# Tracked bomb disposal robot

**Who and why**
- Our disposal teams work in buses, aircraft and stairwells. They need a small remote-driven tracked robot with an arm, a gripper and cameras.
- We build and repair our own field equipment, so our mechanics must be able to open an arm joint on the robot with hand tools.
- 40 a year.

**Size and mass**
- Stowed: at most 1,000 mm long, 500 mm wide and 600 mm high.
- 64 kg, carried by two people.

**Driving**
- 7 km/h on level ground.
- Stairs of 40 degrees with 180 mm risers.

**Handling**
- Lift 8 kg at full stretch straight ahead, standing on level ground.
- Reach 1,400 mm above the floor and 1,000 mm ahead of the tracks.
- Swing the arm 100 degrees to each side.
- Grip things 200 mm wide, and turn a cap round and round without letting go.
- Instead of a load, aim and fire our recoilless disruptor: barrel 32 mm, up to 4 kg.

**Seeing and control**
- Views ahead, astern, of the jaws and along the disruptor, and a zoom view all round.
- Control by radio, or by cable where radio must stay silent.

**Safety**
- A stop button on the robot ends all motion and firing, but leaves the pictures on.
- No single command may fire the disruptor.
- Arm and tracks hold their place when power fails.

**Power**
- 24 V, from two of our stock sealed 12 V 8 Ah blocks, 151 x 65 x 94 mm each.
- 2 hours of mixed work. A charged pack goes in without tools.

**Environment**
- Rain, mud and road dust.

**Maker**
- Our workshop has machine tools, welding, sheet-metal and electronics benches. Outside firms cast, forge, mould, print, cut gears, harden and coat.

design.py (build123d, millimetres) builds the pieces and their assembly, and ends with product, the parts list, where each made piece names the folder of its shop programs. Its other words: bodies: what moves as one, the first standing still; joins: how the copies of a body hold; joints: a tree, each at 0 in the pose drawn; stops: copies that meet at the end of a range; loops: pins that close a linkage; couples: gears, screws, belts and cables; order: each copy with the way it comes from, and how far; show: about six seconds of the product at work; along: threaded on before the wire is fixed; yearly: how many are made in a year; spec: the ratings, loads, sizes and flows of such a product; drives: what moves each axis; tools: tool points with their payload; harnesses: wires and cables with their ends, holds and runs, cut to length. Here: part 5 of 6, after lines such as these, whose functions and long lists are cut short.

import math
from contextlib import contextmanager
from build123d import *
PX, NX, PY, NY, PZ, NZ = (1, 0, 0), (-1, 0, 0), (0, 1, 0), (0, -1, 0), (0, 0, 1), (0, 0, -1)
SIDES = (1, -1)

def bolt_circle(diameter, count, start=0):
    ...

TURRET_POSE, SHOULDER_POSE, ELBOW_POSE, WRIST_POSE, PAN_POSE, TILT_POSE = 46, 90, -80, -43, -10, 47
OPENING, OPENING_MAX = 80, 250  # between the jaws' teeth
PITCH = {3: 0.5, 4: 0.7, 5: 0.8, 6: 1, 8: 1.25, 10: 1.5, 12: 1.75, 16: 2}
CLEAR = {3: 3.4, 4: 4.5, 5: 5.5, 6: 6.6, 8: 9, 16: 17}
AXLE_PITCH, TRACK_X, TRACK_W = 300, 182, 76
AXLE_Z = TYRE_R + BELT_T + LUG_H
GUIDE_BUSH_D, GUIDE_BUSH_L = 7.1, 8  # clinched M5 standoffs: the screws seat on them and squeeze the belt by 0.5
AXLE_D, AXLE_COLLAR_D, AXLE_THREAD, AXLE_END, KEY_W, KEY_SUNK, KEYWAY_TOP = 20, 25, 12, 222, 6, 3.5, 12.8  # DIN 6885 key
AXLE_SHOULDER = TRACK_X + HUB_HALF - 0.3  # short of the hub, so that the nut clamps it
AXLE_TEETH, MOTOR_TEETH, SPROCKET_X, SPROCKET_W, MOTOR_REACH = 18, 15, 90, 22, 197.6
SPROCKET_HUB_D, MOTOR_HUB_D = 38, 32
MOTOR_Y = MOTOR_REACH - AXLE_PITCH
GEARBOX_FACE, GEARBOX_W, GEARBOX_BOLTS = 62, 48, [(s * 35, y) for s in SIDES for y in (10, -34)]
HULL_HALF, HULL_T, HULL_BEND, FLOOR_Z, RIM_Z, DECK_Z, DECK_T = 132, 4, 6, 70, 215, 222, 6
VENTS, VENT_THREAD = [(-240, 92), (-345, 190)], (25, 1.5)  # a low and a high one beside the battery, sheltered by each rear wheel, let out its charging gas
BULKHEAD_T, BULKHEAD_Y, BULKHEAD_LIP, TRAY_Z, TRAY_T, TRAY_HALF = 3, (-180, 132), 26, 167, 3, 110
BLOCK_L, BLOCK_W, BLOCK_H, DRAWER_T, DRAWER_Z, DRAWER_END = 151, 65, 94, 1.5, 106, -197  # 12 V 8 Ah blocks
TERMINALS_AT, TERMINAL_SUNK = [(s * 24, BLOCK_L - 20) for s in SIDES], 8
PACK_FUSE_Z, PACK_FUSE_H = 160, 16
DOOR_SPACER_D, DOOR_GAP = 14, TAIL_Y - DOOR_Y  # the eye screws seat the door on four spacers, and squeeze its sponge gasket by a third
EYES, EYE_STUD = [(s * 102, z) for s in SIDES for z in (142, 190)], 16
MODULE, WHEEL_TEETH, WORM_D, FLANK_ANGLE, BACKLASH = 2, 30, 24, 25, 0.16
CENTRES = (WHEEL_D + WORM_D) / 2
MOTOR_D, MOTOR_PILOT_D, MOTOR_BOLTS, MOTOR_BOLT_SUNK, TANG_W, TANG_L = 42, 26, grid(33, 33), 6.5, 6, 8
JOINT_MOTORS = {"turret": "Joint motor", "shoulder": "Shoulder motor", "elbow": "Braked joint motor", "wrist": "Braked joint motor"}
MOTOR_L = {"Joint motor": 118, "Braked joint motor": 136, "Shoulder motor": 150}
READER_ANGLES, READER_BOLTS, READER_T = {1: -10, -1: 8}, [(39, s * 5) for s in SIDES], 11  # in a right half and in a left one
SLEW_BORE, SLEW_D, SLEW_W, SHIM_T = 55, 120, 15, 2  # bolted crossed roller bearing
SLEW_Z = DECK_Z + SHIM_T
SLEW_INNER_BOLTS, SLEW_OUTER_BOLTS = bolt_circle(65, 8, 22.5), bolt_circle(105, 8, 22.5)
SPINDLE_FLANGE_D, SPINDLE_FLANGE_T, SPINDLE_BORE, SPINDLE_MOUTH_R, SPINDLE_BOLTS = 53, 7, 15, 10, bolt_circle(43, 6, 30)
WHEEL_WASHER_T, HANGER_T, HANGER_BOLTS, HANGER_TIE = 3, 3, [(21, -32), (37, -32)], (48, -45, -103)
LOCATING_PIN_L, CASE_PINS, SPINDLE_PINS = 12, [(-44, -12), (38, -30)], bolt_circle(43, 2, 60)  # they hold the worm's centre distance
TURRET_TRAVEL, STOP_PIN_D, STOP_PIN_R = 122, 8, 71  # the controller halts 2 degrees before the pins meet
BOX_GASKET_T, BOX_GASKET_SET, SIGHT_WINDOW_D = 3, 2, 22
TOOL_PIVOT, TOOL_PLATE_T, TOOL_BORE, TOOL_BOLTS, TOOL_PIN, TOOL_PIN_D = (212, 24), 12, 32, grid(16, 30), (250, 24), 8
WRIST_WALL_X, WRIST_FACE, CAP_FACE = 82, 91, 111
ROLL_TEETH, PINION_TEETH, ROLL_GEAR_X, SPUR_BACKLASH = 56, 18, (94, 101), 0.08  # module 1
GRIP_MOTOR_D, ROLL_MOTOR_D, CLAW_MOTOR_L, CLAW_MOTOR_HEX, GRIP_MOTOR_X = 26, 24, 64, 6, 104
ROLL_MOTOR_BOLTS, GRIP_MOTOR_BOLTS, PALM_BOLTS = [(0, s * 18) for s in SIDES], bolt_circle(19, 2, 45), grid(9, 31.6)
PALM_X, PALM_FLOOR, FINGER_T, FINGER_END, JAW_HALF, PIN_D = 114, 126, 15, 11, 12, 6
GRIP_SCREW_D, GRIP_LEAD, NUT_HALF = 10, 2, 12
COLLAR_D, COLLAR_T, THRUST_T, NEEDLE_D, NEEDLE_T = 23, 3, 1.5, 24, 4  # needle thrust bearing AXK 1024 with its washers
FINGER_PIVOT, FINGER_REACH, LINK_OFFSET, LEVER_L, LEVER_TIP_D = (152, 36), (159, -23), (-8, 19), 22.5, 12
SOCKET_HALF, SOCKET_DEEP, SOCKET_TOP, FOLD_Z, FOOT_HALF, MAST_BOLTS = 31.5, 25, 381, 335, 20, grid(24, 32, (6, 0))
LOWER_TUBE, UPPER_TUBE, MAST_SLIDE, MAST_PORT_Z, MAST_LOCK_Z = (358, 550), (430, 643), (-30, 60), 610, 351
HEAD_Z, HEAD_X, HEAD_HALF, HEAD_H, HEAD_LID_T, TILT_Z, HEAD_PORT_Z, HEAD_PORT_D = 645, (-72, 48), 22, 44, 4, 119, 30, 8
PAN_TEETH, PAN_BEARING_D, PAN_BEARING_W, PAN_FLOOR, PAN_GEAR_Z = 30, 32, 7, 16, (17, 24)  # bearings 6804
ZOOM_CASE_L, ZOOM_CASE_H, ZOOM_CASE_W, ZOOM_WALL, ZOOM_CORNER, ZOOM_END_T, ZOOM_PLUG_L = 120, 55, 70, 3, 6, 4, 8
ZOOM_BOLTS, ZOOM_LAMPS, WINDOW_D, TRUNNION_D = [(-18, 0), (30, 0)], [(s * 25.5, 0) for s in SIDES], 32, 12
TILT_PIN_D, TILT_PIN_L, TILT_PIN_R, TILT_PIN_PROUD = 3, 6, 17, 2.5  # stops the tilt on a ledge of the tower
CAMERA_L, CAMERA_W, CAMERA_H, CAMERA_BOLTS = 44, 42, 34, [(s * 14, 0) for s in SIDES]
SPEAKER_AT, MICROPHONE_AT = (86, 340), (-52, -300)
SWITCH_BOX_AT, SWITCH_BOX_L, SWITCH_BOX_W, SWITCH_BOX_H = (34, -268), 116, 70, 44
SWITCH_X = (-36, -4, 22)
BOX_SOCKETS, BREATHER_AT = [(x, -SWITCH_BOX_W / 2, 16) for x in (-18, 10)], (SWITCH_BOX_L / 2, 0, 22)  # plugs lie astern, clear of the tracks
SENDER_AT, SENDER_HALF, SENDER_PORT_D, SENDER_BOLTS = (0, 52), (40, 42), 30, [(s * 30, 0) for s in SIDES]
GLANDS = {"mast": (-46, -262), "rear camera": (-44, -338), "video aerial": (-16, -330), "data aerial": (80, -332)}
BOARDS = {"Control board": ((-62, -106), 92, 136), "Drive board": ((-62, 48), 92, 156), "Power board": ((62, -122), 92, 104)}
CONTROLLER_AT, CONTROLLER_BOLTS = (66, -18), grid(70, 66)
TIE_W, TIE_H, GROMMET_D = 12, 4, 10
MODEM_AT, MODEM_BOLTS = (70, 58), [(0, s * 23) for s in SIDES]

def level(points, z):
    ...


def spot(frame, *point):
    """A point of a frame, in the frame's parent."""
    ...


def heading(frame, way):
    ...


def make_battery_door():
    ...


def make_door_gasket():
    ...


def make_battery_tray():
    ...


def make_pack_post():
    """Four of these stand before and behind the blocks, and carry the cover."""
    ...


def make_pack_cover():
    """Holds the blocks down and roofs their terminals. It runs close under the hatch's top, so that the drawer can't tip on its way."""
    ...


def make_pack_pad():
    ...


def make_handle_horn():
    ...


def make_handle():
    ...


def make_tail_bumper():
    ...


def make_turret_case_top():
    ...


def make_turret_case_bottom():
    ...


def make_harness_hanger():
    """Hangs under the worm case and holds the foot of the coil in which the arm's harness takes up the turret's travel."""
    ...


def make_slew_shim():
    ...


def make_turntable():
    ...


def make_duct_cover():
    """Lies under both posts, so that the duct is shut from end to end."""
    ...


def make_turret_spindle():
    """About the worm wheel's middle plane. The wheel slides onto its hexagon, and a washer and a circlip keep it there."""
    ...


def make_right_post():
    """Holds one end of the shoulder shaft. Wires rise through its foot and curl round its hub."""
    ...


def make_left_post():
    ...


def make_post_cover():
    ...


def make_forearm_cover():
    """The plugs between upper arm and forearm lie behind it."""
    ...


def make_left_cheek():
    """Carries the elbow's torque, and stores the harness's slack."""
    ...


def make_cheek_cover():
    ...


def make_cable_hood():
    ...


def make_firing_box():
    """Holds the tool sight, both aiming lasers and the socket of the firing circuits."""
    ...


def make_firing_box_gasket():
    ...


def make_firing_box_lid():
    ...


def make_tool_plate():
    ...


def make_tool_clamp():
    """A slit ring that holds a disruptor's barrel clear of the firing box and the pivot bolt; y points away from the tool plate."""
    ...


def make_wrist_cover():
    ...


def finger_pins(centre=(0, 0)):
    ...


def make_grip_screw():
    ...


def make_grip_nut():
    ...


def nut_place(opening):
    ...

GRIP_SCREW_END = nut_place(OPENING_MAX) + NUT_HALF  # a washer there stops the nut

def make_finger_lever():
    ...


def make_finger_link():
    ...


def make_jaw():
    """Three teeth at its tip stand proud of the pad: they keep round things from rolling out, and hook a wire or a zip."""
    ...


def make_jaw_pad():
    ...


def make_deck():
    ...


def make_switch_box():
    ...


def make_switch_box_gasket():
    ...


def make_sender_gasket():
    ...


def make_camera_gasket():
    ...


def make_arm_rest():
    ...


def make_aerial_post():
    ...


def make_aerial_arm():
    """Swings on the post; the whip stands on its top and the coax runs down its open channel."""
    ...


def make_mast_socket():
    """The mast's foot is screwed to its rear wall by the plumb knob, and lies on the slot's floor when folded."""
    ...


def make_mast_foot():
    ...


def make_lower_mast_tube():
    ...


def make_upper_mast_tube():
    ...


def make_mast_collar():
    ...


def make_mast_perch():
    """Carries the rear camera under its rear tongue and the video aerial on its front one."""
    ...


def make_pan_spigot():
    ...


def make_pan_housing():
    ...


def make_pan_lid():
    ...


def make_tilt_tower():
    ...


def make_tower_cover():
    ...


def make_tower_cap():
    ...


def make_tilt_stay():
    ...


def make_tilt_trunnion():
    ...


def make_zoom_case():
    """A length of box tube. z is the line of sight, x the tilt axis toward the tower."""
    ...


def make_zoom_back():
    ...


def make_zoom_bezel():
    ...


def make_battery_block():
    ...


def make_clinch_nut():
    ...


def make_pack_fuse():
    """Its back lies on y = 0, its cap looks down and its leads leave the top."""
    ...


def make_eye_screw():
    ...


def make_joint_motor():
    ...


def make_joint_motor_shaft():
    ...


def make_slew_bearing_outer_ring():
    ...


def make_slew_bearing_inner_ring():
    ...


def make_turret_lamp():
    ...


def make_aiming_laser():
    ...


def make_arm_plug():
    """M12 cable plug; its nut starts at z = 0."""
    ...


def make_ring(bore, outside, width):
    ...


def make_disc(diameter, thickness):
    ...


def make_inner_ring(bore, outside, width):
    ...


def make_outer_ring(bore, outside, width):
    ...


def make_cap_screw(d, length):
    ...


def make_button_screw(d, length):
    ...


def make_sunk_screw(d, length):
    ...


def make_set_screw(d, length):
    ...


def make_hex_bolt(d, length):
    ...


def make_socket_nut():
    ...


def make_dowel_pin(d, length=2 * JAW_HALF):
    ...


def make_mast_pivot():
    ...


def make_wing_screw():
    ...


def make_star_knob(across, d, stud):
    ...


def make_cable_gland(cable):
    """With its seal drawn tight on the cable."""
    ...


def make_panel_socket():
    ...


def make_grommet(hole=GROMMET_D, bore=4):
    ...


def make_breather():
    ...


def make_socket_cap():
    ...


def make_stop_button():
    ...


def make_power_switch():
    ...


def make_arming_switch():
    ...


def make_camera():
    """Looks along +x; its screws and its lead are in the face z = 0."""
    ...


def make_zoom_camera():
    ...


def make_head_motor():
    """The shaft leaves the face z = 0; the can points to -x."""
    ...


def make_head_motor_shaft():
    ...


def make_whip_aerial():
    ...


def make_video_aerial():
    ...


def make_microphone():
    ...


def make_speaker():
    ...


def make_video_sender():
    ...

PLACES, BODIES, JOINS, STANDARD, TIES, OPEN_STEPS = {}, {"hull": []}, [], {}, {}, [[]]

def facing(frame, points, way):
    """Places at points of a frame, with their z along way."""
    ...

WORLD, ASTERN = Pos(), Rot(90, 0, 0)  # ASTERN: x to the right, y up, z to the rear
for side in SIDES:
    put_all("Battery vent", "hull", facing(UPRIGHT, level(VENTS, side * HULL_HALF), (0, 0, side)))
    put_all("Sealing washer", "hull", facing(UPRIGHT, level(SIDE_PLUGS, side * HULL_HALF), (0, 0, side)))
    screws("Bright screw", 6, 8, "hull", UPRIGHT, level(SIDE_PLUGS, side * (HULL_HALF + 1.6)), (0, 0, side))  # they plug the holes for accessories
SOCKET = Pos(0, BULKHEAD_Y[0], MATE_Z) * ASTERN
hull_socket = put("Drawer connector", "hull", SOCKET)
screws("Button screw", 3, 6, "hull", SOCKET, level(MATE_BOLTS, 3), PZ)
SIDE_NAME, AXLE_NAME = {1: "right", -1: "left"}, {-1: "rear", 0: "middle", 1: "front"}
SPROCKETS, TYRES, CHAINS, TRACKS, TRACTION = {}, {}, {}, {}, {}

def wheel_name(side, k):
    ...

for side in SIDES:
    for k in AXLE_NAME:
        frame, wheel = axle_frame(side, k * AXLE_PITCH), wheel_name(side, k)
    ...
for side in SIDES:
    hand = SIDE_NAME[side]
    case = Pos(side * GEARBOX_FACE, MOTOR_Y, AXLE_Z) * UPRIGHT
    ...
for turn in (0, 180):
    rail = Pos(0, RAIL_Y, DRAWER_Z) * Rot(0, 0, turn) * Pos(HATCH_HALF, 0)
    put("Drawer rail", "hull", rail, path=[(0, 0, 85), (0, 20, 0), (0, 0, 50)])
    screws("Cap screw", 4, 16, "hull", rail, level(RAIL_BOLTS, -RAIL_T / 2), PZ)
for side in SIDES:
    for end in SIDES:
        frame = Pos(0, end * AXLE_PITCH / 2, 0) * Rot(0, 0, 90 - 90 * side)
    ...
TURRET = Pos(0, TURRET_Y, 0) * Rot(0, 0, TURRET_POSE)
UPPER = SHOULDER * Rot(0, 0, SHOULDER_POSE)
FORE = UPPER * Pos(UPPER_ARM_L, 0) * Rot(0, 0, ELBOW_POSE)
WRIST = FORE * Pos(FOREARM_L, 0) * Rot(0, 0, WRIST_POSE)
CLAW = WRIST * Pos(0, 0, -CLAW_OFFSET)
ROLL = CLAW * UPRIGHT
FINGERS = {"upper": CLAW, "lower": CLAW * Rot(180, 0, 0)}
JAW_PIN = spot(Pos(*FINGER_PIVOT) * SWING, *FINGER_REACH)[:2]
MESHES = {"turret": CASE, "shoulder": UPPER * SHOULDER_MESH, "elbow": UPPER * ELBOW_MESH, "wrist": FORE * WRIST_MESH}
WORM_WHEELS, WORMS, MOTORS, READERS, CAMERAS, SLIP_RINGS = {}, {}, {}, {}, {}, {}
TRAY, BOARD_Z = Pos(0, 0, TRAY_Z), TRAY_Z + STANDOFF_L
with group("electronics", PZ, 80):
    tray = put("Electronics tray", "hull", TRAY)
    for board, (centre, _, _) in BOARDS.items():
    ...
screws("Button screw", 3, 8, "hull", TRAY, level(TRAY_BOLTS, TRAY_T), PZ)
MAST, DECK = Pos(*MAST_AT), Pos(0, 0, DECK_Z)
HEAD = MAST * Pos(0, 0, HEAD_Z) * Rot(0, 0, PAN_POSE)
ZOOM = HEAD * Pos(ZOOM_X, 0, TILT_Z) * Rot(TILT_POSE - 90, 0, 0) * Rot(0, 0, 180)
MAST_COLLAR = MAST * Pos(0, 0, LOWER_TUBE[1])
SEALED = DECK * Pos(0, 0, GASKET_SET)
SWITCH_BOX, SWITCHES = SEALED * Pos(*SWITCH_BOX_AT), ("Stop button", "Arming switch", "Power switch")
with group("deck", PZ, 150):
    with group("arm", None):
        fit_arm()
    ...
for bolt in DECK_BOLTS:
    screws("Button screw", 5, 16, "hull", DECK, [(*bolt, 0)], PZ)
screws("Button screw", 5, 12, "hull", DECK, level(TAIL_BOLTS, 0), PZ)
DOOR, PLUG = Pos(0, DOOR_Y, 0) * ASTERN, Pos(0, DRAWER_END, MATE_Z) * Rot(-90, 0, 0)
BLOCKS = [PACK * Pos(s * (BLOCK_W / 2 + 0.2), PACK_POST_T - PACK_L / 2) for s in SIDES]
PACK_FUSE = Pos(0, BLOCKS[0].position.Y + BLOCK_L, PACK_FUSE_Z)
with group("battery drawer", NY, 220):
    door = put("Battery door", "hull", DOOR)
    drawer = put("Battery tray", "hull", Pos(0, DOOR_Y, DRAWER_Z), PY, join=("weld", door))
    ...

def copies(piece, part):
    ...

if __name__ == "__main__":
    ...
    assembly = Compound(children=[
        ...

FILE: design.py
        *copies("Needle bearing", make_ring(GRIP_SCREW_D + 0.1, NEEDLE_D, NEEDLE_T)),  # Needle bearing
        *copies("Grip screw", make_grip_screw()),  # Grip screw
        *copies("Thrust washer", make_ring(GRIP_SCREW_D + 0.2, 20, THRUST_T)),  # Thrust washer
        *copies("Grip nut", make_grip_nut()),  # Grip nut
        *copies("Stop washer", make_ring(5.3, 15, 1)),  # Stop washer
        *copies("Bright screw M5x8", make_button_screw(5, 8)),  # Bright screw M5x8
        *copies("Finger lever", make_finger_lever()),  # Finger lever
        *copies("Finger link", make_finger_link()),  # Finger link
        *copies("Dowel pin", make_dowel_pin(PIN_D)),  # Dowel pin
        *copies("Jaw", make_jaw()),  # Jaw
        *copies("Jaw pad", make_jaw_pad()),  # Jaw pad
        *copies("Wrist cover", make_wrist_cover()),  # Wrist cover
        *copies("Camera", make_camera()),  # Camera
        *copies("Camera window", make_disc(27, 1.5)),  # Camera window
        *copies("Bright screw M3x6", make_button_screw(3, 6)),  # Bright screw M3x6
        *copies("Bright screw M3x8", make_button_screw(3, 8)),  # Bright screw M3x8
        *copies("Firing box", make_firing_box()),  # Firing box
        *copies("Sight window", make_disc(SIGHT_WINDOW_D, 2)),  # Sight window
        *copies("Cap screw M4x12", make_cap_screw(4, 12)),  # Cap screw M4x12
        *copies("Arm socket", make_panel_socket()),  # Arm socket
        *copies("Cable gland", make_cable_gland(4)),  # Cable gland
        *copies("Aiming laser", make_aiming_laser()),  # Aiming laser
        *copies("Firing box gasket", make_firing_box_gasket()),  # Firing box gasket
        *copies("Firing box lid", make_firing_box_lid()),  # Firing box lid
        *copies("Firing socket", make_panel_socket()),  # Firing socket
        *copies("Socket cap", make_socket_cap()),  # Socket cap
        *copies("Socket nut", make_socket_nut()),  # Socket nut
        *copies("Button screw M3x10", make_button_screw(3, 10)),  # Button screw M3x10
        *copies("Tool pin", make_dowel_pin(TOOL_PIN_D)),  # Tool pin
        *copies("Tool plate", make_tool_plate()),  # Tool plate
        *copies("Tool clamp", make_tool_clamp()),  # Tool clamp
        *copies("Cap screw M5x16", make_cap_screw(5, 16)),  # Cap screw M5x16
        *copies("Wing screw", make_wing_screw()),  # Wing screw
        *copies("Tool washer", make_ring(17, 30, 3)),  # Tool washer
        *copies("Hex bolt M16x40", make_hex_bolt(16, 40)),  # Hex bolt M16x40
        *copies("Left cheek", make_left_cheek()),  # Left cheek
        *copies("Button screw M6x16", make_button_screw(6, 16)),  # Button screw M6x16
        *copies("Right post", make_right_post()),  # Right post
        *copies("Turret lamp", make_turret_lamp()),  # Turret lamp
        *copies("Left post", make_left_post()),  # Left post
        *copies("Turntable", make_turntable()),  # Turntable
        *copies("Locating pin", make_dowel_pin(PIN_D, LOCATING_PIN_L)),  # Locating pin
        *copies("Turret stop pin", make_dowel_pin(STOP_PIN_D)),  # Turret stop pin
        *copies("Duct cover", make_duct_cover()),  # Duct cover
        *copies("Cap screw M8x20", make_cap_screw(8, 20)),  # Cap screw M8x20
        *copies("Turret spindle", make_turret_spindle()),  # Turret spindle
        *copies("Slew bearing outer ring", make_slew_bearing_outer_ring()),  # Slew bearing outer ring
        *copies("Slew bearing inner ring", make_slew_bearing_inner_ring()),  # Slew bearing inner ring
        *copies("Cap screw M5x20", make_cap_screw(5, 20)),  # Cap screw M5x20
        *copies("Slew shim", make_slew_shim()),  # Slew shim
        *copies("Deck", make_deck()),  # Deck
        *copies("Sunk screw M5x20", make_sunk_screw(5, 20)),  # Sunk screw M5x20
        *copies("Deck stop pin", make_dowel_pin(STOP_PIN_D, 2 * DECK_T)),  # Deck stop pin
        *copies("Turret case top", make_turret_case_top()),  # Turret case top
        *copies("Joint motor", make_joint_motor()),  # Joint motor
        *copies("Joint motor shaft", make_joint_motor_shaft()),  # Joint motor shaft
        *copies("Spindle washer", make_ring(21, 37, WHEEL_WASHER_T)),  # Spindle washer
        *copies("Turret case bottom", make_turret_case_bottom()),  # Turret case bottom
        *copies("Cap screw M5x55", make_cap_screw(5, 55)),  # Cap screw M5x55
        *copies("Spindle grommet", make_grommet(SPINDLE_BORE + 0.3, 7)),  # Spindle grommet
        *copies("Harness hanger", make_harness_hanger()),  # Harness hanger
        *copies("Button screw M4x10", make_button_screw(4, 10)),  # Button screw M4x10
        *copies("Cable hood", make_cable_hood()),  # Cable hood
        *copies("Wide grommet", make_grommet(bore=6.5)),  # Wide grommet
        *copies("Cap screw M4x25", make_cap_screw(4, 25)),  # Cap screw M4x25
        *copies("Arm plug", make_arm_plug()),  # Arm plug
        *copies("Forearm cover", make_forearm_cover()),  # Forearm cover
        *copies("Button screw M3x5", make_button_screw(3, 5)),  # Button screw M3x5
        *copies("Post cover", make_post_cover()),  # Post cover
        *copies("Cheek cover", make_cheek_cover()),  # Cheek cover
        *copies("Small cable gland", make_cable_gland(2.6)),  # Small cable gland
        *copies("Microphone", make_microphone()),  # Microphone
        *copies("Mast socket", make_mast_socket()),  # Mast socket
        *copies("Mast foot", make_mast_foot()),  # Mast foot
        *copies("Mast pivot", make_mast_pivot()),  # Mast pivot
        *copies("Fold knob", make_star_knob(40, 8, 25)),  # Fold knob
        *copies("Plumb knob", make_star_knob(40, 8, 20)),  # Plumb knob
        *copies("Lower mast tube", make_lower_mast_tube()),  # Lower mast tube
        *copies("Mast perch", make_mast_perch()),  # Mast perch
        *copies("Bright screw M3x12", make_button_screw(3, 12)),  # Bright screw M3x12
        *copies("Video aerial", make_video_aerial()),  # Video aerial
        *copies("Mast collar", make_mast_collar()),  # Mast collar
        *copies("Cap screw M6x20", make_cap_screw(6, 20)),  # Cap screw M6x20
        *copies("Upper mast tube", make_upper_mast_tube()),  # Upper mast tube
        *copies("Set screw M5x12", make_set_screw(5, 12)),  # Set screw M5x12
        *copies("Grommet", make_grommet()),  # Grommet
        *copies("Collar knob", make_star_knob(32, 6, 20)),  # Collar knob
        *copies("Pan housing", make_pan_housing()),  # Pan housing
        *copies("Small grommet", make_grommet(HEAD_PORT_D, 3.5)),  # Small grommet
        *copies("Pan bearing outer ring", make_outer_ring(AXLE_D, PAN_BEARING_D, PAN_BEARING_W)),  # Pan bearing outer ring
        *copies("Pan bearing inner ring", make_inner_ring(AXLE_D, PAN_BEARING_D, PAN_BEARING_W)),  # Pan bearing inner ring
        *copies("Pan spigot", make_pan_spigot()),  # Pan spigot
        *copies("Head motor", make_head_motor()),  # Head motor
        *copies("Head motor shaft", make_head_motor_shaft()),  # Head motor shaft
        *copies("Button screw M3x20", make_button_screw(3, 20)),  # Button screw M3x20
        *copies("Zoom case", make_zoom_case()),  # Zoom case
        *copies("Tilt pin", make_dowel_pin(TILT_PIN_D, TILT_PIN_L)),  # Tilt pin
        *copies("Zoom camera", make_zoom_camera()),  # Zoom camera
        *copies("Zoom bezel", make_zoom_bezel()),  # Zoom bezel
        *copies("Zoom window", make_disc(WINDOW_D, 2)),  # Zoom window
        *copies("Zoom lamp", make_disc(9, 10)),  # Zoom lamp
        *copies("Zoom back", make_zoom_back()),  # Zoom back
        *copies("Tilt tower", make_tilt_tower()),  # Tilt tower
        *copies("Cap screw M3x20", make_cap_screw(3, 20)),  # Cap screw M3x20
        *copies("Tilt stay", make_tilt_stay()),  # Tilt stay
        *copies("Tilt trunnion", make_tilt_trunnion()),  # Tilt trunnion
        *copies("Pan lid", make_pan_lid()),  # Pan lid
        *copies("Cap screw M3x30", make_cap_screw(3, 30)),  # Cap screw M3x30
        *copies("Bright screw M3x4", make_button_screw(3, 4)),  # Bright screw M3x4
        *copies("Tower cover", make_tower_cover()),  # Tower cover
        *copies("Tower cap", make_tower_cap()),  # Tower cap
        *copies("Switch box gasket", make_switch_box_gasket()),  # Switch box gasket
        *copies("Switch box", make_switch_box()),  # Switch box
        *copies("Stop button", make_stop_button()),  # Stop button
        *copies("Arming switch", make_arming_switch()),  # Arming switch
        *copies("Power switch", make_power_switch()),  # Power switch
        *copies("Tether socket", make_panel_socket()),  # Tether socket
        *copies("Charging socket", make_panel_socket()),  # Charging socket
        *copies("Breather", make_breather()),  # Breather
        *copies("Aerial post", make_aerial_post()),  # Aerial post
        *copies("Aerial arm", make_aerial_arm()),  # Aerial arm
        *copies("Aerial knob", make_star_knob(32, 6, 34)),  # Aerial knob
        *copies("Whip aerial", make_whip_aerial()),  # Whip aerial
        *copies("Sender gasket", make_sender_gasket()),  # Sender gasket
        *copies("Video sender", make_video_sender()),  # Video sender
        *copies("Arm rest", make_arm_rest()),  # Arm rest
        *copies("Button screw M6x20", make_button_screw(6, 20)),  # Button screw M6x20
        *copies("Camera gasket", make_camera_gasket()),  # Camera gasket
        *copies("Speaker", make_speaker()),  # Speaker
        *copies("Button screw M5x16", make_button_screw(5, 16)),  # Button screw M5x16
        *copies("Battery door", make_battery_door()),  # Battery door
        *copies("Battery tray", make_battery_tray()),  # Battery tray
        *copies("Pack post", make_pack_post()),  # Pack post
        *copies("Handle horn", make_handle_horn()),  # Handle horn
        *copies("Door gasket", make_door_gasket()),  # Door gasket
        *copies("Door spacer", make_ring(CLEAR[6], DOOR_SPACER_D, DOOR_GAP)),  # Door spacer
        *copies("Handle", make_handle()),  # Handle
        *copies("Hex bolt M8x20", make_hex_bolt(8, 20)),  # Hex bolt M8x20
        *copies("Tail bumper", make_tail_bumper()),  # Tail bumper
        *copies("Bumper washer", make_ring(8.4, 16, 1.6)),  # Bumper washer
        *copies("Cap screw M8x60", make_cap_screw(8, 60)),  # Cap screw M8x60
        *copies("Clinch nut", make_clinch_nut()),  # Clinch nut
        *copies("Pack pad", make_pack_pad()),  # Pack pad
        *copies("Battery block", make_battery_block()),  # Battery block
        *copies("Pack fuse", make_pack_fuse()),  # Pack fuse
        *copies("Pack cover", make_pack_cover()),  # Pack cover
        *copies("Button screw M4x12", make_button_screw(4, 12)),  # Button screw M4x12
        *copies("Eye screw", make_eye_screw()),  # Eye screw
    ])

# ================================================================ The product
ALLOY, SHEET, STRONG, STEEL = "aluminium 6061-T6", "aluminium 5052-H32", "aluminium 7075-T6", "alloy steel 42CrMo4"
POWDER, ANODISED = "#1b1c20 paint", "#17181d anodised aluminium"
MADE = {
    (SHEET, POWDER): ["Hull belly", "Hull side", "Rear wall", "Hull rim", "Bulkhead", "Motor pad", "Skid", "Skid gusset", "Battery door", "Battery tray", "Handle horn", "Rail bearer", "Pack post"],
    ("structural steel S355", "zinc steel"): ["Motor bracket"],
    (SHEET, "aluminium"): ["Electronics tray", "Harness hanger"],
    (SHEET, ANODISED): ["Post cover", "Cheek cover", "Wrist cover", "Firing box lid", "Duct cover", "Tower cover", "Pan lid", "Forearm cover", "Tower cap"],
    (ALLOY, POWDER): ["Deck"],
    (ALLOY, ANODISED): ["Handle", "Axle housing", "Turntable", "Right post", "Left post", "Upper arm right", "Upper arm left", "Forearm right", "Forearm left", "Right cheek", "Left cheek",
                        "Cable hood", "Firing box", "Tool plate", "Tool clamp", "Wrist housing", "Wrist cap", "Switch box", "Aerial post", "Aerial arm", "Mast socket", "Mast foot",
                        "Lower mast tube", "Upper mast tube", "Mast collar", "Mast perch", "Pan housing", "Tilt tower", "Tilt stay", "Zoom case", "Zoom back", "Zoom bezel",
                        "Tension housing", "Wheel hub", "Hub cap"],
    (ALLOY, "aluminium"): ["Turret case top", "Turret case bottom", "Worm end block", "Worm motor block"],
    (STRONG, ANODISED): ["Palm", "Finger lever", "Finger link", "Pan spigot"],
    (STRONG, "#d9a441 anodised aluminium"): ["Jaw"],
    (STEEL, "steel"): ["Joint shaft", "Elbow shaft", "Wrist shaft", "Turret spindle", "Roll spindle", "Pinion", "Grip screw"],
    ("case-hardening steel 16MnCr5", "steel"): ["Worm"],
    ("stainless steel 303", "stainless steel"): ["Drive axle", "Idler axle"],
    ("stainless steel 304", "stainless steel"): ["Slew shim"],
    ("phosphor bronze", "bronze"): ["Grip nut", "Tilt trunnion"],
    ("bronze CuAl10", "bronze"): ["Worm wheel"],
    ("mild steel S235", POWDER): ["Track guide"],
    ("acetal (POM)", "black plastic"): ["Tail bumper", "Arm rest", "Drawer rail"],
    ("phenolic laminate", "brown plastic"): ["Pack cover"],
    ("PA6-GF30", "black plastic"): ["Wheel half"],
    ("rubber NR", "#38393c rubber"): ["Track"],
    ("rubber EPDM", "black rubber"): ["Switch box gasket", "Sender gasket", "Camera gasket", "Jaw pad", "Tension gasket"],
    ("foam", "black rubber"): ["Door gasket", "Firing box gasket", "Deck gasket", "Pack pad"],  # EPDM sponge with closed cells
    ("FR4", "green"): list(BOARDS),
}


def tapped(d, mouths, way, depth):
    return [{"male": False, "d": d, "pitch": PITCH[d], "from": m, "to": tuple(Vector(m) + Vector(way) * depth)} for m in mouths]


def stud(d, length, pitch=None):
    return [{"male": True, "d": d, "pitch": pitch or PITCH[d], "from": (0, 0, 0), "to": (0, 0, -length)}]


def unit(name, material, finish, grams, threads=None):
    return {"bought": name, "material": material, "finish": finish, "grams": grams, **({"threads": threads} if threads else {})}


def pair(fixed, moving, name, finish, grams, threads=None):
    return {fixed: unit(name, "steel", finish, grams[0], threads), moving: unit(name, "steel", "steel", grams[1])}


def bearing(kind, name, grams=None):
    rings = f"{kind} outer ring", f"{kind} inner ring"
    return pair(*rings, name, "steel", grams) if grams else {ring: {"bought": name} for ring in rings}


PANEL_THREAD, SLEW = stud(12, 8, 1.5), "slewing bearing RU85UU, crossed rollers, sealed on both sides, tapped inner ring, static 29.5 kN"
BOUGHT = {
    **bearing("Axle bearing", "BEARING 6004"), **bearing("Pan bearing", "BEARING 6804"),
    **bearing("Joint bearing", "sealed deep groove ball bearing 61905, 25 x 42 x 9", (28, 14)),
    **bearing("Worm bearing", "taper roller bearing 30202, 15 x 35 x 11.75, static 14.6 kN", (34, 20)),
    **bearing("Roll bearing", "sealed deep groove ball bearing 61808, 40 x 52 x 7", (20, 13)),
    **bearing("Tail bearing", "sealed deep groove ball bearing 61807, 35 x 47 x 7", (18, 11)),
    "Slew bearing outer ring": unit(SLEW, "bearing steel", "ground steel", 631),
    "Slew bearing inner ring": unit(SLEW, "bearing steel", "ground steel", 369, tapped(5, level(SLEW_INNER_BOLTS, 0), PZ, SLEW_W)),
    **{piece: entry for s, hand in SIDE_NAME.items() for piece, entry in pair(
        f"{hand.title()} traction motor", f"{hand.title()} traction shaft", f"right-angle gear motor 24 V 350 W, 230 rpm, 12.5 N m, with spring-applied brake and thermal cut-out, {hand} hand",
        "dark grey paint", (3100, 160), tapped(6, level(GEARBOX_BOLTS, 0), (0, 0, -s), 12)).items()},
    **pair("Shoulder motor", "Shoulder motor shaft", "planetary gear motor 42 mm with spring-applied brake, square flange, tang shaft, 24 V 140 W, 50 rpm, 25 N m", "zinc steel", (1080, 22),
           tapped(4, level(MOTOR_BOLTS, 0), NZ, 9)),
    **pair("Braked joint motor", "Braked joint motor shaft", "planetary gear motor 42 mm with spring-applied brake, square flange, tang shaft, 24 V 150 W, 90 rpm, 15 N m", "zinc steel", (900, 22),
           tapped(4, level(MOTOR_BOLTS, 0), NZ, 9)),
    **pair("Joint motor", "Joint motor shaft", "planetary gear motor 42 mm with output lock against back-driving, square flange, tang shaft, 24 V 90 W, 90 rpm, 8.5 N m", "zinc steel", (720, 22), tapped(4, level(MOTOR_BOLTS, 0), NZ, 9)),
    **pair("Roll motor", "Roll motor shaft", "planetary gear motor 24 mm with output lock against back-driving, oval flange, 24 V 20 W, 30 rpm, 4.5 N m", "zinc steel", (190, 6)),
    **pair("Grip motor", "Grip motor shaft", "planetary gear motor 26 mm, tang shaft, 24 V 35 W, 70 rpm, 4.5 N m", "zinc steel", (180, 6), tapped(3, level(GRIP_MOTOR_BOLTS, 0), NZ, 6)),
    **pair("Head motor", "Head motor shaft", "worm gear motor 24 V 3 W, 13 rpm, 0.7 N m, 30 x 22, hexagon shaft", "zinc steel", (55, 6)),
    **pair("Slip ring", "Slip ring rotor", "capsule slip ring 12.5 mm, 7 ways of 2 A and one for video", "black plastic", (6, 2)),
    "Axle sprocket": unit("sprocket 06B-1, 18 teeth, short hub, bore 20, keyway 6", "steel C45", "steel", 180, tapped(5, [(0, SPROCKET_HUB_D / 2, 0)], NY, 9)),
    "Motor sprocket": unit("sprocket 06B-1, 15 teeth, short hub, bore 20, keyway 6", "steel C45", "steel", 115, tapped(5, [(0, MOTOR_HUB_D / 2, 0)], NY, 6)),
    "Motor chain": unit("roller chain 06B-1, simplex, 58 pitches", "steel", "grey steel", 226),
    "Track cord": {**unit("endless rubber belt on aramid cord, 1907 x 36 x 7, with 15 cross grooves", "rubber", "#38393c rubber", 510), "flexible": True},
    "Wheel key": unit("parallel key DIN 6885 A 6 x 6 x 32", "steel C45", "steel", 8.7),
    "Sprocket key": unit("parallel key DIN 6885 A 6 x 6 x 20", "steel C45", "steel", 5.3),
    "Circlip": {**unit("shaft circlip DIN 471 20 x 1.2, groove 19 x 1.3", "spring steel", "blackened spring steel", 1.3), "flexible": True},
    "Axle seal": unit("radial shaft seal 25 x 42 x 7", "rubber NBR", "black rubber", 11),
    "Joint seal": unit("axial lip seal 70 x 73 x 2.7", "rubber NBR", "black rubber", 0.8),
    "Joint bush": unit("flanged bush ISO 3547, steel lined with bronze and PTFE, 25 x 28 x 11.5, flange 35, static 250 MPa", "steel", "grey steel", 16),
    "Worm shim": unit("pack of shim rings DIN 988 25 x 35, nominally 0.5 thick", "steel", "steel", 1.8),
    "Battery vent": unit("membrane vent M25 x 1.5 for battery cases, 19 clear, IP67", "PA6", "black plastic", 8, stud(VENT_THREAD[0], 8, VENT_THREAD[1])),
    "Forearm buffer": unit("stick-on buffer 20 x 8", "rubber", "black rubber", 3),
    "Sealing washer": unit("bonded sealing washer M6, 6.4 x 14 x 1.6", "stainless steel", "stainless steel", 1.3),
    "Door spacer": unit("spacer washer 6.6 x 14 x 2", "stainless steel", "stainless steel", 1.9),
    "Back buffer": unit("stick-on buffer 20 x 15", "rubber", "black rubber", 5),
    "Belly buffer": unit("stick-on buffer 11 x 10", "rubber", "black rubber", 1),
    "Breather": unit("membrane vent M12 x 1.5, IP68", "PA6", "black plastic", 2, stud(12, 7, 1.5)),
    "Wing screw": unit("wing screw DIN 316 M5 x 20", "stainless steel", "stainless steel", 8, stud(5, 20)),
    "Tyre": unit("foam-filled tyre 216 x 62, ribbed", "rubber", "#303236 rubber", 620),
    "Notched tyre": unit("foam-filled tyre 216 x 66, 11 notches", "rubber", "#303236 rubber", 630),
    "Wheel nut": {"bought": "ISO7040 M6"}, "Axle nut": {"bought": "ISO7040 M12"}, "Tool washer": {"bought": "ISO7089 M16"}, "Bumper washer": {"bought": "ISO7089 M8"},
    "Dowel pin": {"bought": "ISO2338 6x24"}, "Tool pin": {"bought": "ISO2338 8x24"}, "Standoff": {"bought": "STANDOFF M3x8"}, "Slot washer": {"bought": "ISO7089 M6"},
    "Tilt pin": {"bought": "ISO2338 3x6"}, "Spindle washer": {"bought": "ISO7089 M20"}, "Clinch nut": {"bought": "CLINCH M3"}, "Guide bush": {"bought": "STANDOFF M5x8"},
    "Locating pin": {"bought": "ISO2338 6x12"}, "Turret stop pin": {"bought": "ISO2338 8x24"}, "Deck stop pin": {"bought": "ISO2338 8x12"},
    "Cap pin": {"bought": "ISO2338 5x12"}, "Nose washer": {"bought": "ISO7089 M4"},
    "Guide screw": unit("flanged button head screw M5 x 8, flange 11.8", "stainless steel", "blackened stainless steel", 2.6, stud(5, GUIDE_BUSH_L)),
    "Axle washer": unit("thick washer DIN 7349, 13 x 30 x 6", "steel", "zinc steel", 27),
    **{washer: unit("large washer ISO7093 M5, 15 x 1", "stainless steel", "stainless steel", 1.2) for washer in ("Track washer", "Stop washer")},
    "Needle bearing": unit("needle thrust bearing AXK 1024 with two washers AS 1024, 10 x 24 x 4", "bearing steel", "ground steel", 9),
    "Thrust washer": unit("bronze thrust washer 10 x 20 x 1.5", "sintered bronze", "bronze", 2.6),
    "Eye screw": unit("eye screw M6 x 16, eye 15", "stainless steel", "stainless steel", 22, stud(6, EYE_STUD)),
    "Mast pivot": unit("shoulder screw 10 x 12, M8, ISO 7379", "stainless steel", "stainless steel", 22, stud(8, 13)),
    "Fold knob": unit("star knob 40 with M8x25 screw", "steel and PA6", "black plastic", 32, stud(8, 25)),
    "Plumb knob": unit("star knob 40 with M8x20 screw", "steel and PA6", "black plastic", 30, stud(8, 20)),
    "Collar knob": unit("star knob 32 with M6x20 screw", "steel and PA6", "black plastic", 17, stud(6, 20)),
    "Aerial knob": unit("star knob 32 with M6x34 screw", "steel and PA6", "black plastic", 20, stud(6, 34)),
    "Battery block": unit("sealed lead-acid battery 12 V 8 Ah, high rate, sunk M5 terminals, 151 x 65 x 94", "ABS and lead", "dark grey plastic", 2500),
    "Pack fuse": unit("in-line holder with leads and cartridge fuse 50 A, 32 V", "PA6", "black plastic", 14),
    "Drawer connector": unit("blind-mating drawer connector with guide cones, 1.5 of float, 2 poles, 50 A, genderless", "PBT", "red plastic", 18),
    "Traction controller": unit("two-channel brushed motor controller 24 V, 2 x 32 A, 64 A peak, two-way serial link with current limits and read-back, 24 V enable input, brake outputs", "aluminium", "blue anodised aluminium", 150),
    "Radio modem": unit("radio modem 900 MHz 1 W, 5 V, serial", "aluminium", "aluminium", 55),
    "Video sender": unit("video and audio transmitter 2.4 GHz, 12 V 6 W, in a sealed case", "aluminium", ANODISED, 330, tapped(4, level(SENDER_BOLTS, 0), PZ, 8)),
    "Whip aerial": unit("swivel whip aerial 900 MHz, M12 foot", "brass and TPU", "grey plastic", 30, PANEL_THREAD),
    "Video aerial": unit("stub aerial 2.4 GHz, M12 foot", "brass and ASA", "black plastic", 35, stud(12, 10, 1.5)),
    "Microphone": unit("weatherproof stalk microphone, M12 foot", "steel", "dark grey paint", 60, PANEL_THREAD),
    "Speaker": unit("sealed loudspeaker 44 mm, 8 ohm 2 W, M12 foot", "ASA", "black plastic", 35, PANEL_THREAD),
    "Tie mount": unit("stick-on cable tie mount 12 x 12", "PA6", "white plastic", 0.4),
    "Grommet": unit("push-in rubber cable bush for a hole of 10, bore 4", "rubber EPDM", "black rubber", 0.6),
    "Wide grommet": unit("push-in rubber cable bush for a hole of 10, bore 6.5", "rubber EPDM", "black rubber", 0.5),
    "Spindle grommet": unit("slit push-in rubber cable bush for a hole of 15, bore 7", "rubber EPDM", "black rubber", 1.2),
    "Small grommet": unit("push-in rubber cable bush for a hole of 8, bore 3.5", "rubber EPDM", "black rubber", 0.4),
    "Cable gland": unit("cable gland M12 x 1.5 for 3 to 6.5", "PA6", "black plastic", 4, PANEL_THREAD),
    "Small cable gland": unit("cable gland M12 x 1.5 with reducing seal, for 1 to 3", "PA6", "black plastic", 4, PANEL_THREAD),
    **{f"{use} socket": unit(f"sealed panel socket M12, {ways}", "brass", "nickel", 14, PANEL_THREAD + [{"male": True, "d": 12, "pitch": 1, "from": (0, 0, 4), "to": (0, 0, 13)}])
       for use, ways in (("Arm", "17 ways"), ("Firing", "5 ways, B-coded"), ("Tether", "4 ways, D-coded"), ("Charging", "2 ways, T-coded"))},
    "Socket nut": unit("lock nut M12 x 1.5", "brass", "nickel", 2, [{"male": False, "d": 12, "pitch": 1.5, "from": (0, 0, 0), "to": (0, 0, 3)}]),
    "Socket cap": unit("sealing cap M12 x 1", "brass", "nickel", 7, [{"male": False, "d": 12, "pitch": 1, "from": (0, 0, 0), "to": (0, 0, 8)}]),
    "Arm plug": unit("sealed cable plug M12, 17 ways", "brass and TPU", "dark grey plastic", 25, [{"male": False, "d": 12, "pitch": 1, "from": (0, 0, 0), "to": (0, 0, 8)}]),
    "Stop button": unit("emergency stop button 16 mm, low 30 mm head, twist release, 1 NC, 3 A", "PA6", "red plastic", 18, stud(16, 9, 1)),
    "Power switch": unit("sealed latching push switch 16 mm, 24 V 5 A", "stainless steel", "stainless steel", 16, stud(16, 9, 1)),
    "Arming switch": unit("sealed key switch 16 mm, 24 V 3 A", "zinc", "chrome", 28, stud(16, 9, 1)),
    "Camera": unit("sealed colour camera with infrared lamps, 12 V 2 W", "aluminium", ANODISED, 85, tapped(3, level(CAMERA_BOLTS, 0), PZ, 6)),
    "Camera window": unit("glass window 27 x 1.5", "glass", "clear", 2),
    "Sight window": unit("glass window 22 x 2", "glass", "clear", 2),
    "Zoom camera": unit("zoom camera block 26x with lamp output, 12 V 4 W", "steel", "dark grey paint", 210, tapped(3, [(x, ZOOM_WALL - ZOOM_CASE_H / 2, z) for z, x in ZOOM_BOLTS], PY, 7)),
    "Zoom window": unit("glass window 32 x 2", "glass", "clear", 4),
    "Zoom lamp": unit("potted LED lamp 9 mm, 12 V 0.3 W", "acrylic", "clear", 2),
    "Turret lamp": unit("sealed LED lamp M16, 12 V 1.5 W", "aluminium", "chrome", 14, stud(16, 13, 1)),
    "Aiming laser": unit("aiming laser 12 V 5 mW, M12 foot", "aluminium", ANODISED, 55, stud(12, 6, 1.5)),
    "Encoder ring": unit("magnetic code ring 36 x 52 x 3.5", "ferrite", "dark grey plastic", 18),
    "Encoder reader": unit("absolute magnetic angle reader, 5 V, PWM output", "PBT", "blue plastic", 8),
}
PIECES = {**{name: {"folder": name.lower().replace(" ", "_"), "material": material, "finish": finish} for (material, finish), names in MADE.items() for name in names}, **BOUGHT, **STANDARD}
for axle in ("Drive axle", "Idler axle"):
    PIECES[axle]["threads"] = [{"male": True, "d": AXLE_THREAD, "pitch": PITCH[AXLE_THREAD], "from": (0, 0, AXLE_SHOULDER + 3), "to": (0, 0, AXLE_END)}]
PIECES["Grip screw"]["threads"] = [{"male": True, "d": GRIP_SCREW_D, "pitch": GRIP_LEAD, "from": (0, 0, PALM_FLOOR + 4), "to": (0, 0, GRIP_SCREW_END)}]
PIECES["Grip nut"]["threads"] = [{"male": False, "d": GRIP_SCREW_D, "pitch": GRIP_LEAD, "from": (-NUT_HALF, 0, 0), "to": (NUT_HALF, 0, 0)}]


def hinge(name, on, moves, frame, axis=PZ, span=None, pose=0, **more):
    return {"name": name, "type": "hinge", "on": on, "moves": moves, "at": tuple(frame.position), "axis": heading(frame, axis), **({"range": [end - pose for end in span]} if span else {}), **more}


GRIP_SHUT, GRIP_OPEN = [nut_place(opening) - nut_place(OPENING) for opening in (0, OPENING_MAX)]
KNOB_OUT = 360 * 52 / PITCH[8]  # the plumb knob leaves its thread after 12 mm and is put aside
WORM_CARRIERS = {"turret": "hull", "shoulder": "upper arm", "elbow": "upper arm", "wrist": "forearm"}

JOINTS = [
    *[hinge(wheel_name(s, k), "hull", wheel_name(s, k), Pos(s * TRACK_X, k * AXLE_PITCH, AXLE_Z), NX) for s in SIDES for k in AXLE_NAME],
    *[hinge(f"{hand} motor", "hull", f"{hand} motor", Pos(s * SPROCKET_X, MOTOR_Y, AXLE_Z), NX) for s, hand in SIDE_NAME.items()],
    hinge("turret", "hull", "turret", TURRET * Pos(0, 0, SLEW_Z), span=(-TURRET_TRAVEL, TURRET_TRAVEL), pose=TURRET_POSE),
    hinge("shoulder", "turret", "upper arm", UPPER, span=(0, 180), pose=SHOULDER_POSE),
    hinge("elbow", "upper arm", "forearm", FORE, span=(-166, 104), pose=ELBOW_POSE),
    hinge("wrist", "forearm", "wrist", WRIST, span=(-90, 168), pose=WRIST_POSE),
    *[hinge(f"{joint} worm", body, f"{joint} worm", MESHES[joint] * Pos(0, CENTRES), PX) for joint, body in WORM_CARRIERS.items()],
    hinge("roll", "wrist", "claw", ROLL * Pos(0, 0, WRIST_FACE)),
    hinge("roll pinion", "wrist", "roll pinion", MOTORS["roll"][2]),
    {"name": "grip", "type": "slide", "on": "claw", "moves": "grip nut", "at": spot(CLAW, nut_place(OPENING), 0), "axis": heading(CLAW, PX), "range": [GRIP_SHUT, GRIP_OPEN]},
    hinge("grip screw", "claw", "grip screw", ROLL * Pos(0, 0, PALM_X)),
    *[hinge(f"{name} {piece}", "claw", f"{name} {piece}", frame * Pos(*pivot)) for name, frame in FINGERS.items() for piece, pivot in zip(("lever", "link"), finger_pins(FINGER_PIVOT))],
    *[hinge(f"{name} jaw", f"{name} lever", f"{name} jaw", frame * Pos(*JAW_PIN)) for name, frame in FINGERS.items()],
    hinge("mast fold", "hull", "mast", MAST * Pos(0, 0, FOLD_Z), NX, span=(0, 90), holds_by=["Mast foot-1", "Mast socket-1"], after={"mast lock": KNOB_OUT}),
    {"name": "mast lock", "type": "screw", "on": "mast", "moves": "plumb knob", "at": spot(MAST, 0, -FOOT_HALF, MAST_LOCK_Z), "axis": NY, "pitch": PITCH[8], "range": [0, KNOB_OUT], "comes_out": True},
    {"name": "mast slide", "type": "slide", "on": "mast", "moves": "mast top", "at": tuple(MAST_COLLAR.position), "axis": PZ, "range": MAST_SLIDE, "holds_by": ["Mast collar-1", "Upper mast tube-1"]},
    hinge("pan", "mast top", "head", HEAD),
    hinge("pan pinion", "head", "pan pinion", MOTORS["pan"][2], NZ),
    hinge("tilt", "head", "camera", ZOOM, NX, span=(-90, 90), pose=TILT_POSE),
]
COUPLES = [
    *[couple for s, hand in SIDE_NAME.items() for couple in (
        {"follows": f"{hand} motor", "drive": wheel_name(s, -1), "between": [SPROCKETS[s, 0], SPROCKETS[s, -1]], "belt": CHAINS[s]},
        *[{"follows": wheel_name(s, k), "drive": wheel_name(s, -1), "between": [TYRES[s, k], TYRES[s, -1]], "belt": TRACKS[s]} for k in (0, 1)])],
    *[{"follows": f"{joint} worm", "drive": joint, "ratio": sense * WHEEL_TEETH, "between": [WORMS[joint], WORM_WHEELS[joint]]}
      for joint, sense in (("turret", 1), ("shoulder", -1), ("elbow", -1), ("wrist", -1))],
    {"follows": "roll pinion", "drive": "roll", "ratio": -ROLL_TEETH / PINION_TEETH, "between": ["Pinion-1", "Roll spindle-1"]},
    {"follows": "pan pinion", "drive": "pan", "ratio": PAN_TEETH / PINION_TEETH, "between": ["Pinion-2", "Pan spigot-1"]},
    {"follows": "grip screw", "drive": "grip", "ratio": -360 / GRIP_LEAD, "between": ["Grip screw-1", "Grip nut-1"]},
]

# Rated torque is at most the gear motor's x ratio x efficiency (worms 0.47, chains and spur gears 0.94, grip screw 0.34).
# Peaks are current limits, set to what teeth and bearings bear. Shoulder and elbow still lift the payload with cold, starved worms (0.3).
BRAKED = ("shoulder", "elbow", "wrist")
DRIVES = [
    *[{"joint": wheel_name(s, -1), "by": TRACTION[s], "rated": 14, "peak": 36, "speed": 1150, "brake": True} for s in SIDES],
    *[{"joint": joint, "by": MOTORS[joint][:2], "rated": rated, "peak": peak, "speed": speed, "brake": joint in BRAKED} for joint, rated, peak, speed in (
        ("turret", 60, 90, 18), ("shoulder", 210, 330, 10), ("elbow", 119, 175, 15), ("wrist", 75, 119, 18),
        ("roll", 12, 17, 60), ("grip", 4300, 4600, 2.3), ("pan", 1, 1.5, 45), ("tilt", 0.7, 1, 30))],
]

# ================================================================ Wiring
# Rails: BATTERY 24 V from the pack, fuse 50 A in the drawer; SUPPLY behind the shunt on the power board. The breakers under the deck reset by themselves.
# The control board reads that shunt and both traction currents, and cuts back the tracks' command to hold their feed at 36 A and the sum of all loads at 45 A.
# LOGIC straight from SUPPLY, breaker F3 5 A and power switch; from it +12 V 2 A and +5 V 2 A on the control board. RUN from LOGIC, behind the stop button.
# SENDER and MODEM are fused and switched branches of +12 V and +5 V: on the tether, which carries data, sound and video, both stay off.
# RUN precharges DRIVE, and feeds the coil of contactor K1, the traction controller's enable, pan, tilt and the arming key. The control board reads DRIVE, and so finds a welded contact.
# DRIVE behind K1; from it TRACTION, breaker F1 40 A, and ARM, breaker F2 15 A.
# Traction motors (17.5 A; 36 A on stairs, at a fifth of full voltage) and their brakes: traction controller, harnesses "Right motor" and "Left motor".
# Turret, shoulder, elbow and wrist motors (3 to 5 A each, 9 A together at full load): DRV8245 bridges on the drive board, which also lifts their brakes and reads their encoders; "Turret" and "Arm".
# Roll and grip motors: DRV8871 bridges on the drive board; "Arm", "Firing box" and "Grip". Pan and tilt: the same on the control board; "Mast" and "Head".
# Cameras, lamps, lasers, firing socket, sender, speaker and microphone: control board; "Arm", "Front deck", "Rear deck" and "Mast". Switches: "Switch box".
# Firing: ARMED behind stop button and key. Both poles stay open until the drive board's processor gives CONSENT on a command of its own,
# and each circuit stays shorted until the control board's processor throws its relay. Once it has read the relays back, a one-shot gives 0.27 s of 2 A through 10 ohm.
def poles(*motors):
    return [f"{motor}_{pole}" for motor in motors for pole in "AB"]


def encoders(*joints):
    return [net for joint in joints for net in ("+5V", "GND", f"{joint}_ANGLE")]


def camera_nets(name):
    return ["+12V", "GND", f"VIDEO_{name}", "GND"]


LOGIC_NETS, BUS_NETS = ["LOGIC", "GND", "ARMED", "ENABLE", "RUN", "DRIVE_SENSE", "GND", "PACK_CURRENT"], ["BUS_DOWN", "GND", "BUS_UP", "CONSENT"]
FIRE_NETS = ["FIRE1", "FIRE2", "FIRE3", "FIRE4"]
SOCKETS = {
    "Power board": {"J1": ["BATTERY", "GND"], "J2": ["GND", "TRACTION"], "J3": ["GND", "ARM"], "J4": LOGIC_NETS, "J5": ["STANDBY", "LOGIC", "LOGIC", "RUN", "RUN", "ARMED", "CHARGE", "GND", None, None]},
    "Control board": {"J1": LOGIC_NETS, "J2": BUS_NETS, "J3": ["MODEM", "GND", "RADIO_TX", "RADIO_RX", "GND", "TRACTION_TX", "TRACTION_RX", "TRACTION_ON"],
                      "J4": ["SENDER", "GND", "MICROPHONE", "VIDEO_SENDER", "GND", *camera_nets("FRONT"), "SPEAKER", "GND"],
                      "J5": ["LASER", *camera_nets("SIGHT"), "VIDEO_CLAW", "GND", *["+12V", "LAMP"] * 2, None], "J6": [*camera_nets("REAR"), "MICROPHONE", "GND"],
                      "J7": [*poles("PAN", "TILT"), "ZOOM_TX", *camera_nets("ZOOM")], "J8": ["TETHER_A", "TETHER_B", "VIDEO_TETHER", "GND"], "J9": ["FIRE_RETURN", *FIRE_NETS, "GND"]},
    "Drive board": {"J1": ["GND", "ARM"], "J2": BUS_NETS, "J3": poles("ROLL", "GRIP") + [None] * 2 + poles("SHOULDER", "WRIST", "ELBOW"),
                    "J4": encoders("SHOULDER", "ELBOW", "WRIST") + [net for joint in BRAKED for net in ("BRAKES", f"{joint.upper()}_BRAKE")], "J5": encoders("TURRET") + poles("TURRET")},
}
PLUGS = {board[0] + ref[1:]: (board, ref) for board, sockets in SOCKETS.items() for ref in sockets}
HARNESSES = []


def colour(net):
    return "black" if net == "GND" else "brown" if net.endswith("_A") else "blue" if net.endswith("_B") else "yellow" if "VIDEO" in net else \
        "red" if net in ("BATTERY", "TRACTION", "ARM", "LOGIC", "RUN", "BRAKES", "STANDBY", "CHARGE", "SENDER", "MODEM", "+12V", "+5V") else "white"


def wire(net, start, end, size, amps):
    return [net, start, end, f"{size} {colour(net)}", amps]


def leads(plug, first, count, to, size, amps, to_first=1):
    """Wires from a row of pins of a board's plug to a row of pins at another end."""
    board, ref = PLUGS[plug]
    return [wire(SOCKETS[board][ref][first - 1 + k], f"{plug}.{first + k}", f"{to}.{to_first + k}", size, amps) for k in range(count)]


def screened(kind, d, nets, start, first, to, to_first, amps):
    """A cable between two rows of pins; its screen takes the last pin of each."""
    return {"kind": kind, "d": d, "from": start, "to": to, "cores": [[net, str(first + k), str(to_first + k), colour(net), amps] for k, net in enumerate([*nets, "GND"])]}


def video(name, *ends):
    return screened("micro coax 75 ohm", 1.1, [f"VIDEO_{name}"], *ends, 0.02)


def end(copy, frame, at, out, by="solder", row=None, **more):
    """Wires are soldered to a unit as it is fitted, before a cover hides it."""
    more |= ({"row": heading(frame, row)} if row else {}) | ({"after": copy} if by == "solder" else {})
    return {"on": copy, "by": by, "at": spot(frame, *at), "out": heading(frame, out), **more}


def fork(frame, at, along):
    return {"at": spot(frame, *at), "along": heading(frame, along)}


def gland(copy, frame):
    return {"by": copy, **fork(frame, (0, 0, 12), PZ)}


def harness(name, after, runs, wires=(), ends=None, holds=None, cables=(), threaded=False):
    """Board plugs and tie mounts that the runs name are entered by themselves. A threaded harness gets its board plugs' housings last."""
    named = {stop for run in runs for stop in (run["via"] if isinstance(run, dict) else run) if isinstance(stop, str)}
    plugs = {plug: {"board": f"{board}-1", "ref": ref, "fitted_in_place": threaded} for plug, (board, ref) in PLUGS.items() if plug in named}
    ties = {tie: {"tie": copy, **fork(frame, (0, 0, TIE_H + 3.5), PX), **({"after": copy} if threaded else {})} for tie, (copy, frame) in TIES.items() if tie in named}
    HARNESSES.append({"name": name, "after": after, "ends": plugs | (ends or {}), "holds": ties | (holds or {}), "runs": runs, "wires": list(wires), "cables": list(cables)})


def sleeved(*via):
    return {"via": via, "cover": "sleeve"}


def braided(*via):
    return {"via": via, "cover": "braid"}


def motor_end(joint):
    copy, _, flange = MOTORS[joint]
    if joint in MESHES:
        aside, ways = (9, 4) if joint in BRAKED else (0, 2)
        return end(copy, flange, (aside, 0, -MOTOR_L[JOINT_MOTORS[joint]]), NZ, f"Micro-Fit {ways}", PX, after=copy, fitted_in_place=True)
    return end(copy, flange, (0, 0, -CLAW_MOTOR_L), NZ)


def socket_end(copy, frame, at, out, ways):
    """The solder cups behind a panel socket."""
    back = facing(frame, [at], out)[0]
    return end(copy, frame, at, out, pins={str(k): spot(back, *cup) for k, cup in enumerate(bolt_circle(7, ways), 1)})


def reader_end(joint):
    return end(*READERS[joint], (44, 0, READER_T / 2), PX, "PicoBlade 3", PZ, after=READERS[joint][0], fitted_in_place=True)


MAIN, HEAVY, FINE, THIN = "AWG10 silicone", "AWG12 silicone", "AWG26 PTFE", "AWG28 PTFE"
CONTROLLER, MODEM = TRAY * Pos(*CONTROLLER_AT, TRAY_T), TRAY * Pos(*MODEM_AT, TRAY_T)
TERMINALS = [[end(block, frame, (*at, BLOCK_H - TERMINAL_SUNK), PY, "ring M5", PZ) for at in TERMINALS_AT] for block, frame in zip(blocks, BLOCKS)]
PACK_AMPS = 45

# ---- Supply
for s, terminal in ((1, TERMINALS[0][1]), (-1, TERMINALS[1][0])):
    harness(f"Pack fuse {SIDE_NAME[s]}", pack_fuse, [["block", 40, "fuse"]], [wire(f"{SIDE_NAME[s].upper()}_BLOCK", "block.1", "fuse.1", MAIN, PACK_AMPS)],
            {"block": terminal, "fuse": end(pack_fuse, PACK_FUSE, (s * 9, 18, PACK_FUSE_H), PZ, "lead")})
for s, net, terminal in ((1, "BATTERY", TERMINALS[0][0]), (-1, "GND", TERMINALS[1][1])):
    harness(f"Pack {colour(net)}", blocks[1], [["block", 155, (s * 57, -204, 182), (s * 48, -205, 146), (s * 20, -216, 140), "plug"]], [wire(net, "block.1", "plug.1", MAIN, PACK_AMPS)],
            {"block": terminal, "plug": end(pack_plug, PLUG, (s * 4, 0, -4), NZ, "lead")})
harness("Supply", "@electronics", [["socket", 90, (0, -145, 144), (-2, -135, 170), "P1"]], leads("P1", 1, 2, "socket", MAIN, PACK_AMPS),
        {"socket": end(hull_socket, SOCKET, (0, 0, -4), NZ, "lead", NX, pitch=8), "P1": {"board": "Power board-1", "ref": "J1", "out": NX}})
harness("Traction feed", "@electronics", [["P2", 105, (-6, -75, 186), (4, -40, 184), "controller"]], leads("P2", 1, 2, "controller", MAIN, 36),
        {"controller": end("Traction controller-1", CONTROLLER, (-30, -16, 10), NX, "screw", PY, pitch=7), "P2": {"board": "Power board-1", "ref": "J2", "out": NX}})
harness("Arm feed", "@electronics", [["P3", 150, (45, -80, 207), (0, -60, 205), (-26, -34, 208), "D1"]], leads("P3", 1, 2, "D1", "AWG16 silicone", 9))
harness("Logic feed", "@electronics", [["P4", 140, (60, -104, 208), (0, -100, 206), "C1"]], leads("P4", 1, 5, "C1", "AWG20", 1.5) + leads("P4", 6, 3, "C1", "AWG24", 0.02, 6))
harness("Bus", "@electronics", [["C2", 45, (-42, -34, 196), "D2"]], leads("C2", 1, 4, "D2", "AWG26", 0.01))
harness("Radio", "@electronics", [["C3", 75, (-8, -58, 197), "fork"], ["fork", 50, "controller"], ["fork", 105, (18, 30, 196), "modem"]],
        leads("C3", 1, 4, "modem", "AWG26", 0.6) + leads("C3", 5, 4, "controller", "AWG26", 0.01),
        {"modem": end("Radio modem-1", MODEM, (-30, 0, 11), NX, "JST PH 4", PY), "controller": end("Traction controller-1", CONTROLLER, (-22, 20, 16), PZ, "JST PH 4", PY)}, {"fork": fork(WORLD, (16, -30, 197), PY)})
for s, hand in SIDE_NAME.items():
    can, aside = Pos(s * (GEARBOX_FACE - GEARBOX_W / 2), MOTOR_Y, AXLE_Z - 18) * Rot(0, -45 * s, 0), 6 * s
    trunk, to_motor, to_brake = (60, 42, 80) if s > 0 else (85, 32, 70)
    harness(f"{hand.title()} motor", "@electronics", [["controller", trunk, (aside + 4, 10, 181), "fork"], ["fork", to_motor, "motor"], ["fork", to_brake, (aside, 65, 160), "brake"]],
            [wire(net, f"controller.{k + 1}", f"{load}.{k % 2 + 1}", size, amps) for k, (net, (load, size, amps)) in
             enumerate(zip(poles(hand.upper(), f"{hand.upper()}_BRAKE"), [("motor", HEAVY, 17.5)] * 2 + [("brake", "AWG22 silicone", 0.5)] * 2))],
            {"controller": end("Traction controller-1", CONTROLLER, (-30, 9 + 9.5 * s, 10), NX, "screw", PY, pitch=5), "motor": end(TRACTION[s][0], can, (0, 160 + aside, 35), PZ, "lead", PY),
             "brake": end(TRACTION[s][0], can, (0, 190 + aside, 29), PZ, "lead", PY)}, {"fork": fork(WORLD, (aside, 34, 163), (0, 0.8, -0.6))})

# ---- Deck: laid on the bench; the runs to the tray have service loops, so that they are plugged in with the deck on blocks, 170 over the rim
DECK_DONE = "Speaker-1"
harness("Switch box", DECK_DONE, [braided("P5", 210, (106, -165, 202), (108, -200, 198), (90, -208, 198), (80, -175, 205), (62, -162, 206), "hatch"),
                                  braided("C8", 210, (-42, -135, 203), (-22, -112, 204), (0, -125, 205), (8, -158, 206), (36, -162, 206), "hatch"), ["hatch", 90, (50, -225, 211), (46, -252, 214), "box"],
                                  *[["box", length, name] for name, length in (("stop", 60), ("key", 26), ("power", 24), ("tether", 50), ("charge", 35))]],
        [w for k, name in enumerate(("power", "stop", "key", "charge")) for w in leads("P5", 1 + 2 * k, 2, name, "AWG20 PTFE", 2)] + leads("C8", 1, 2, "tether", FINE, 0.1),
        {**{name: end(f"{switch}-1", SWITCH_BOX, (x, 0, SWITCH_BOX_H - 24), NZ) for name, switch, x in zip(("stop", "key", "power"), SWITCHES, SWITCH_X)},
         **{name: socket_end(copy, SWITCH_BOX * Pos(0, 8), at, PY, ways) for name, copy, at, ways in zip(("tether", "charge"), (tether_socket, charge_socket), BOX_SOCKETS, (4, 2))}},
        {"box": fork(SWITCH_BOX, (10, 2, 0), (0, -0.6, 0.8))}, [video("TETHER", "C8", 3, "tether", 3)])
harness("Front deck", DECK_DONE, [braided("C4", 205, (-60, -80, 204), (-82, -95, 205), (-96, -70, 206), (-78, -30, 207), "deck middle"),
                                  ["deck middle", 90, (-20, 45, 204), "sender"], braided("deck middle", 145, "deck left", 145, "deck front"),
                                  sleeved("deck front", 65, (-84, 325, 204), "camera"), ["deck front", 110, (-50, 335, 206), "deck nose", 100, (64, 340, 198), "speaker"]],
        leads("C4", 1, 3, "sender", "AWG26", 0.5) + leads("C4", 6, 2, "camera", "AWG26", 0.2) + leads("C4", 10, 2, "speaker", "AWG26", 0.3),
        {"sender": end("Video sender-1", SEALED, (*SENDER_AT, 0), NZ, "JST PH 5", PX), "camera": end(*CAMERAS["front"], (0, 0, 0), NZ, "PicoBlade 4", PX), "speaker": end("Speaker-1", DECK, (*SPEAKER_AT, -8), NZ)},
        cables=[video("SENDER", "C4", 4, "sender", 4), video("FRONT", "C4", 8, "camera", 3)])
DECK_HOLDS = {name: gland(copy, DECK * Pos(*GLANDS[name])) for name, copy in DECK_GLANDS.items()}
harness("Rear deck", DECK_DONE, [braided("C6", 215, (-56, -125, 202), (-72, -108, 204), (-92, -125, 207), (-90, -170, 207), "deck rear"),
                                 ["deck rear", 80, "microphone"], ["deck rear", 145, (-70, -320, 206), (*GLANDS["rear camera"], 206), "gland"],
                                 sleeved("gland", 385, (-58, -320, 330), (-56, -362, 470), (-72, -380, 540), "camera")],
        leads("C6", 1, 2, "camera", FINE, 0.2) + leads("C6", 5, 2, "microphone", FINE, 0.01),
        {"camera": end(*CAMERAS["rear"], (0, 0, 0), NZ, "lead"), "microphone": end("Microphone-1", DECK, (*MICROPHONE_AT, -8), NZ)}, {"gland": DECK_HOLDS["rear camera"]},
        [video("REAR", "C6", 3, "camera", 3)], threaded=True)
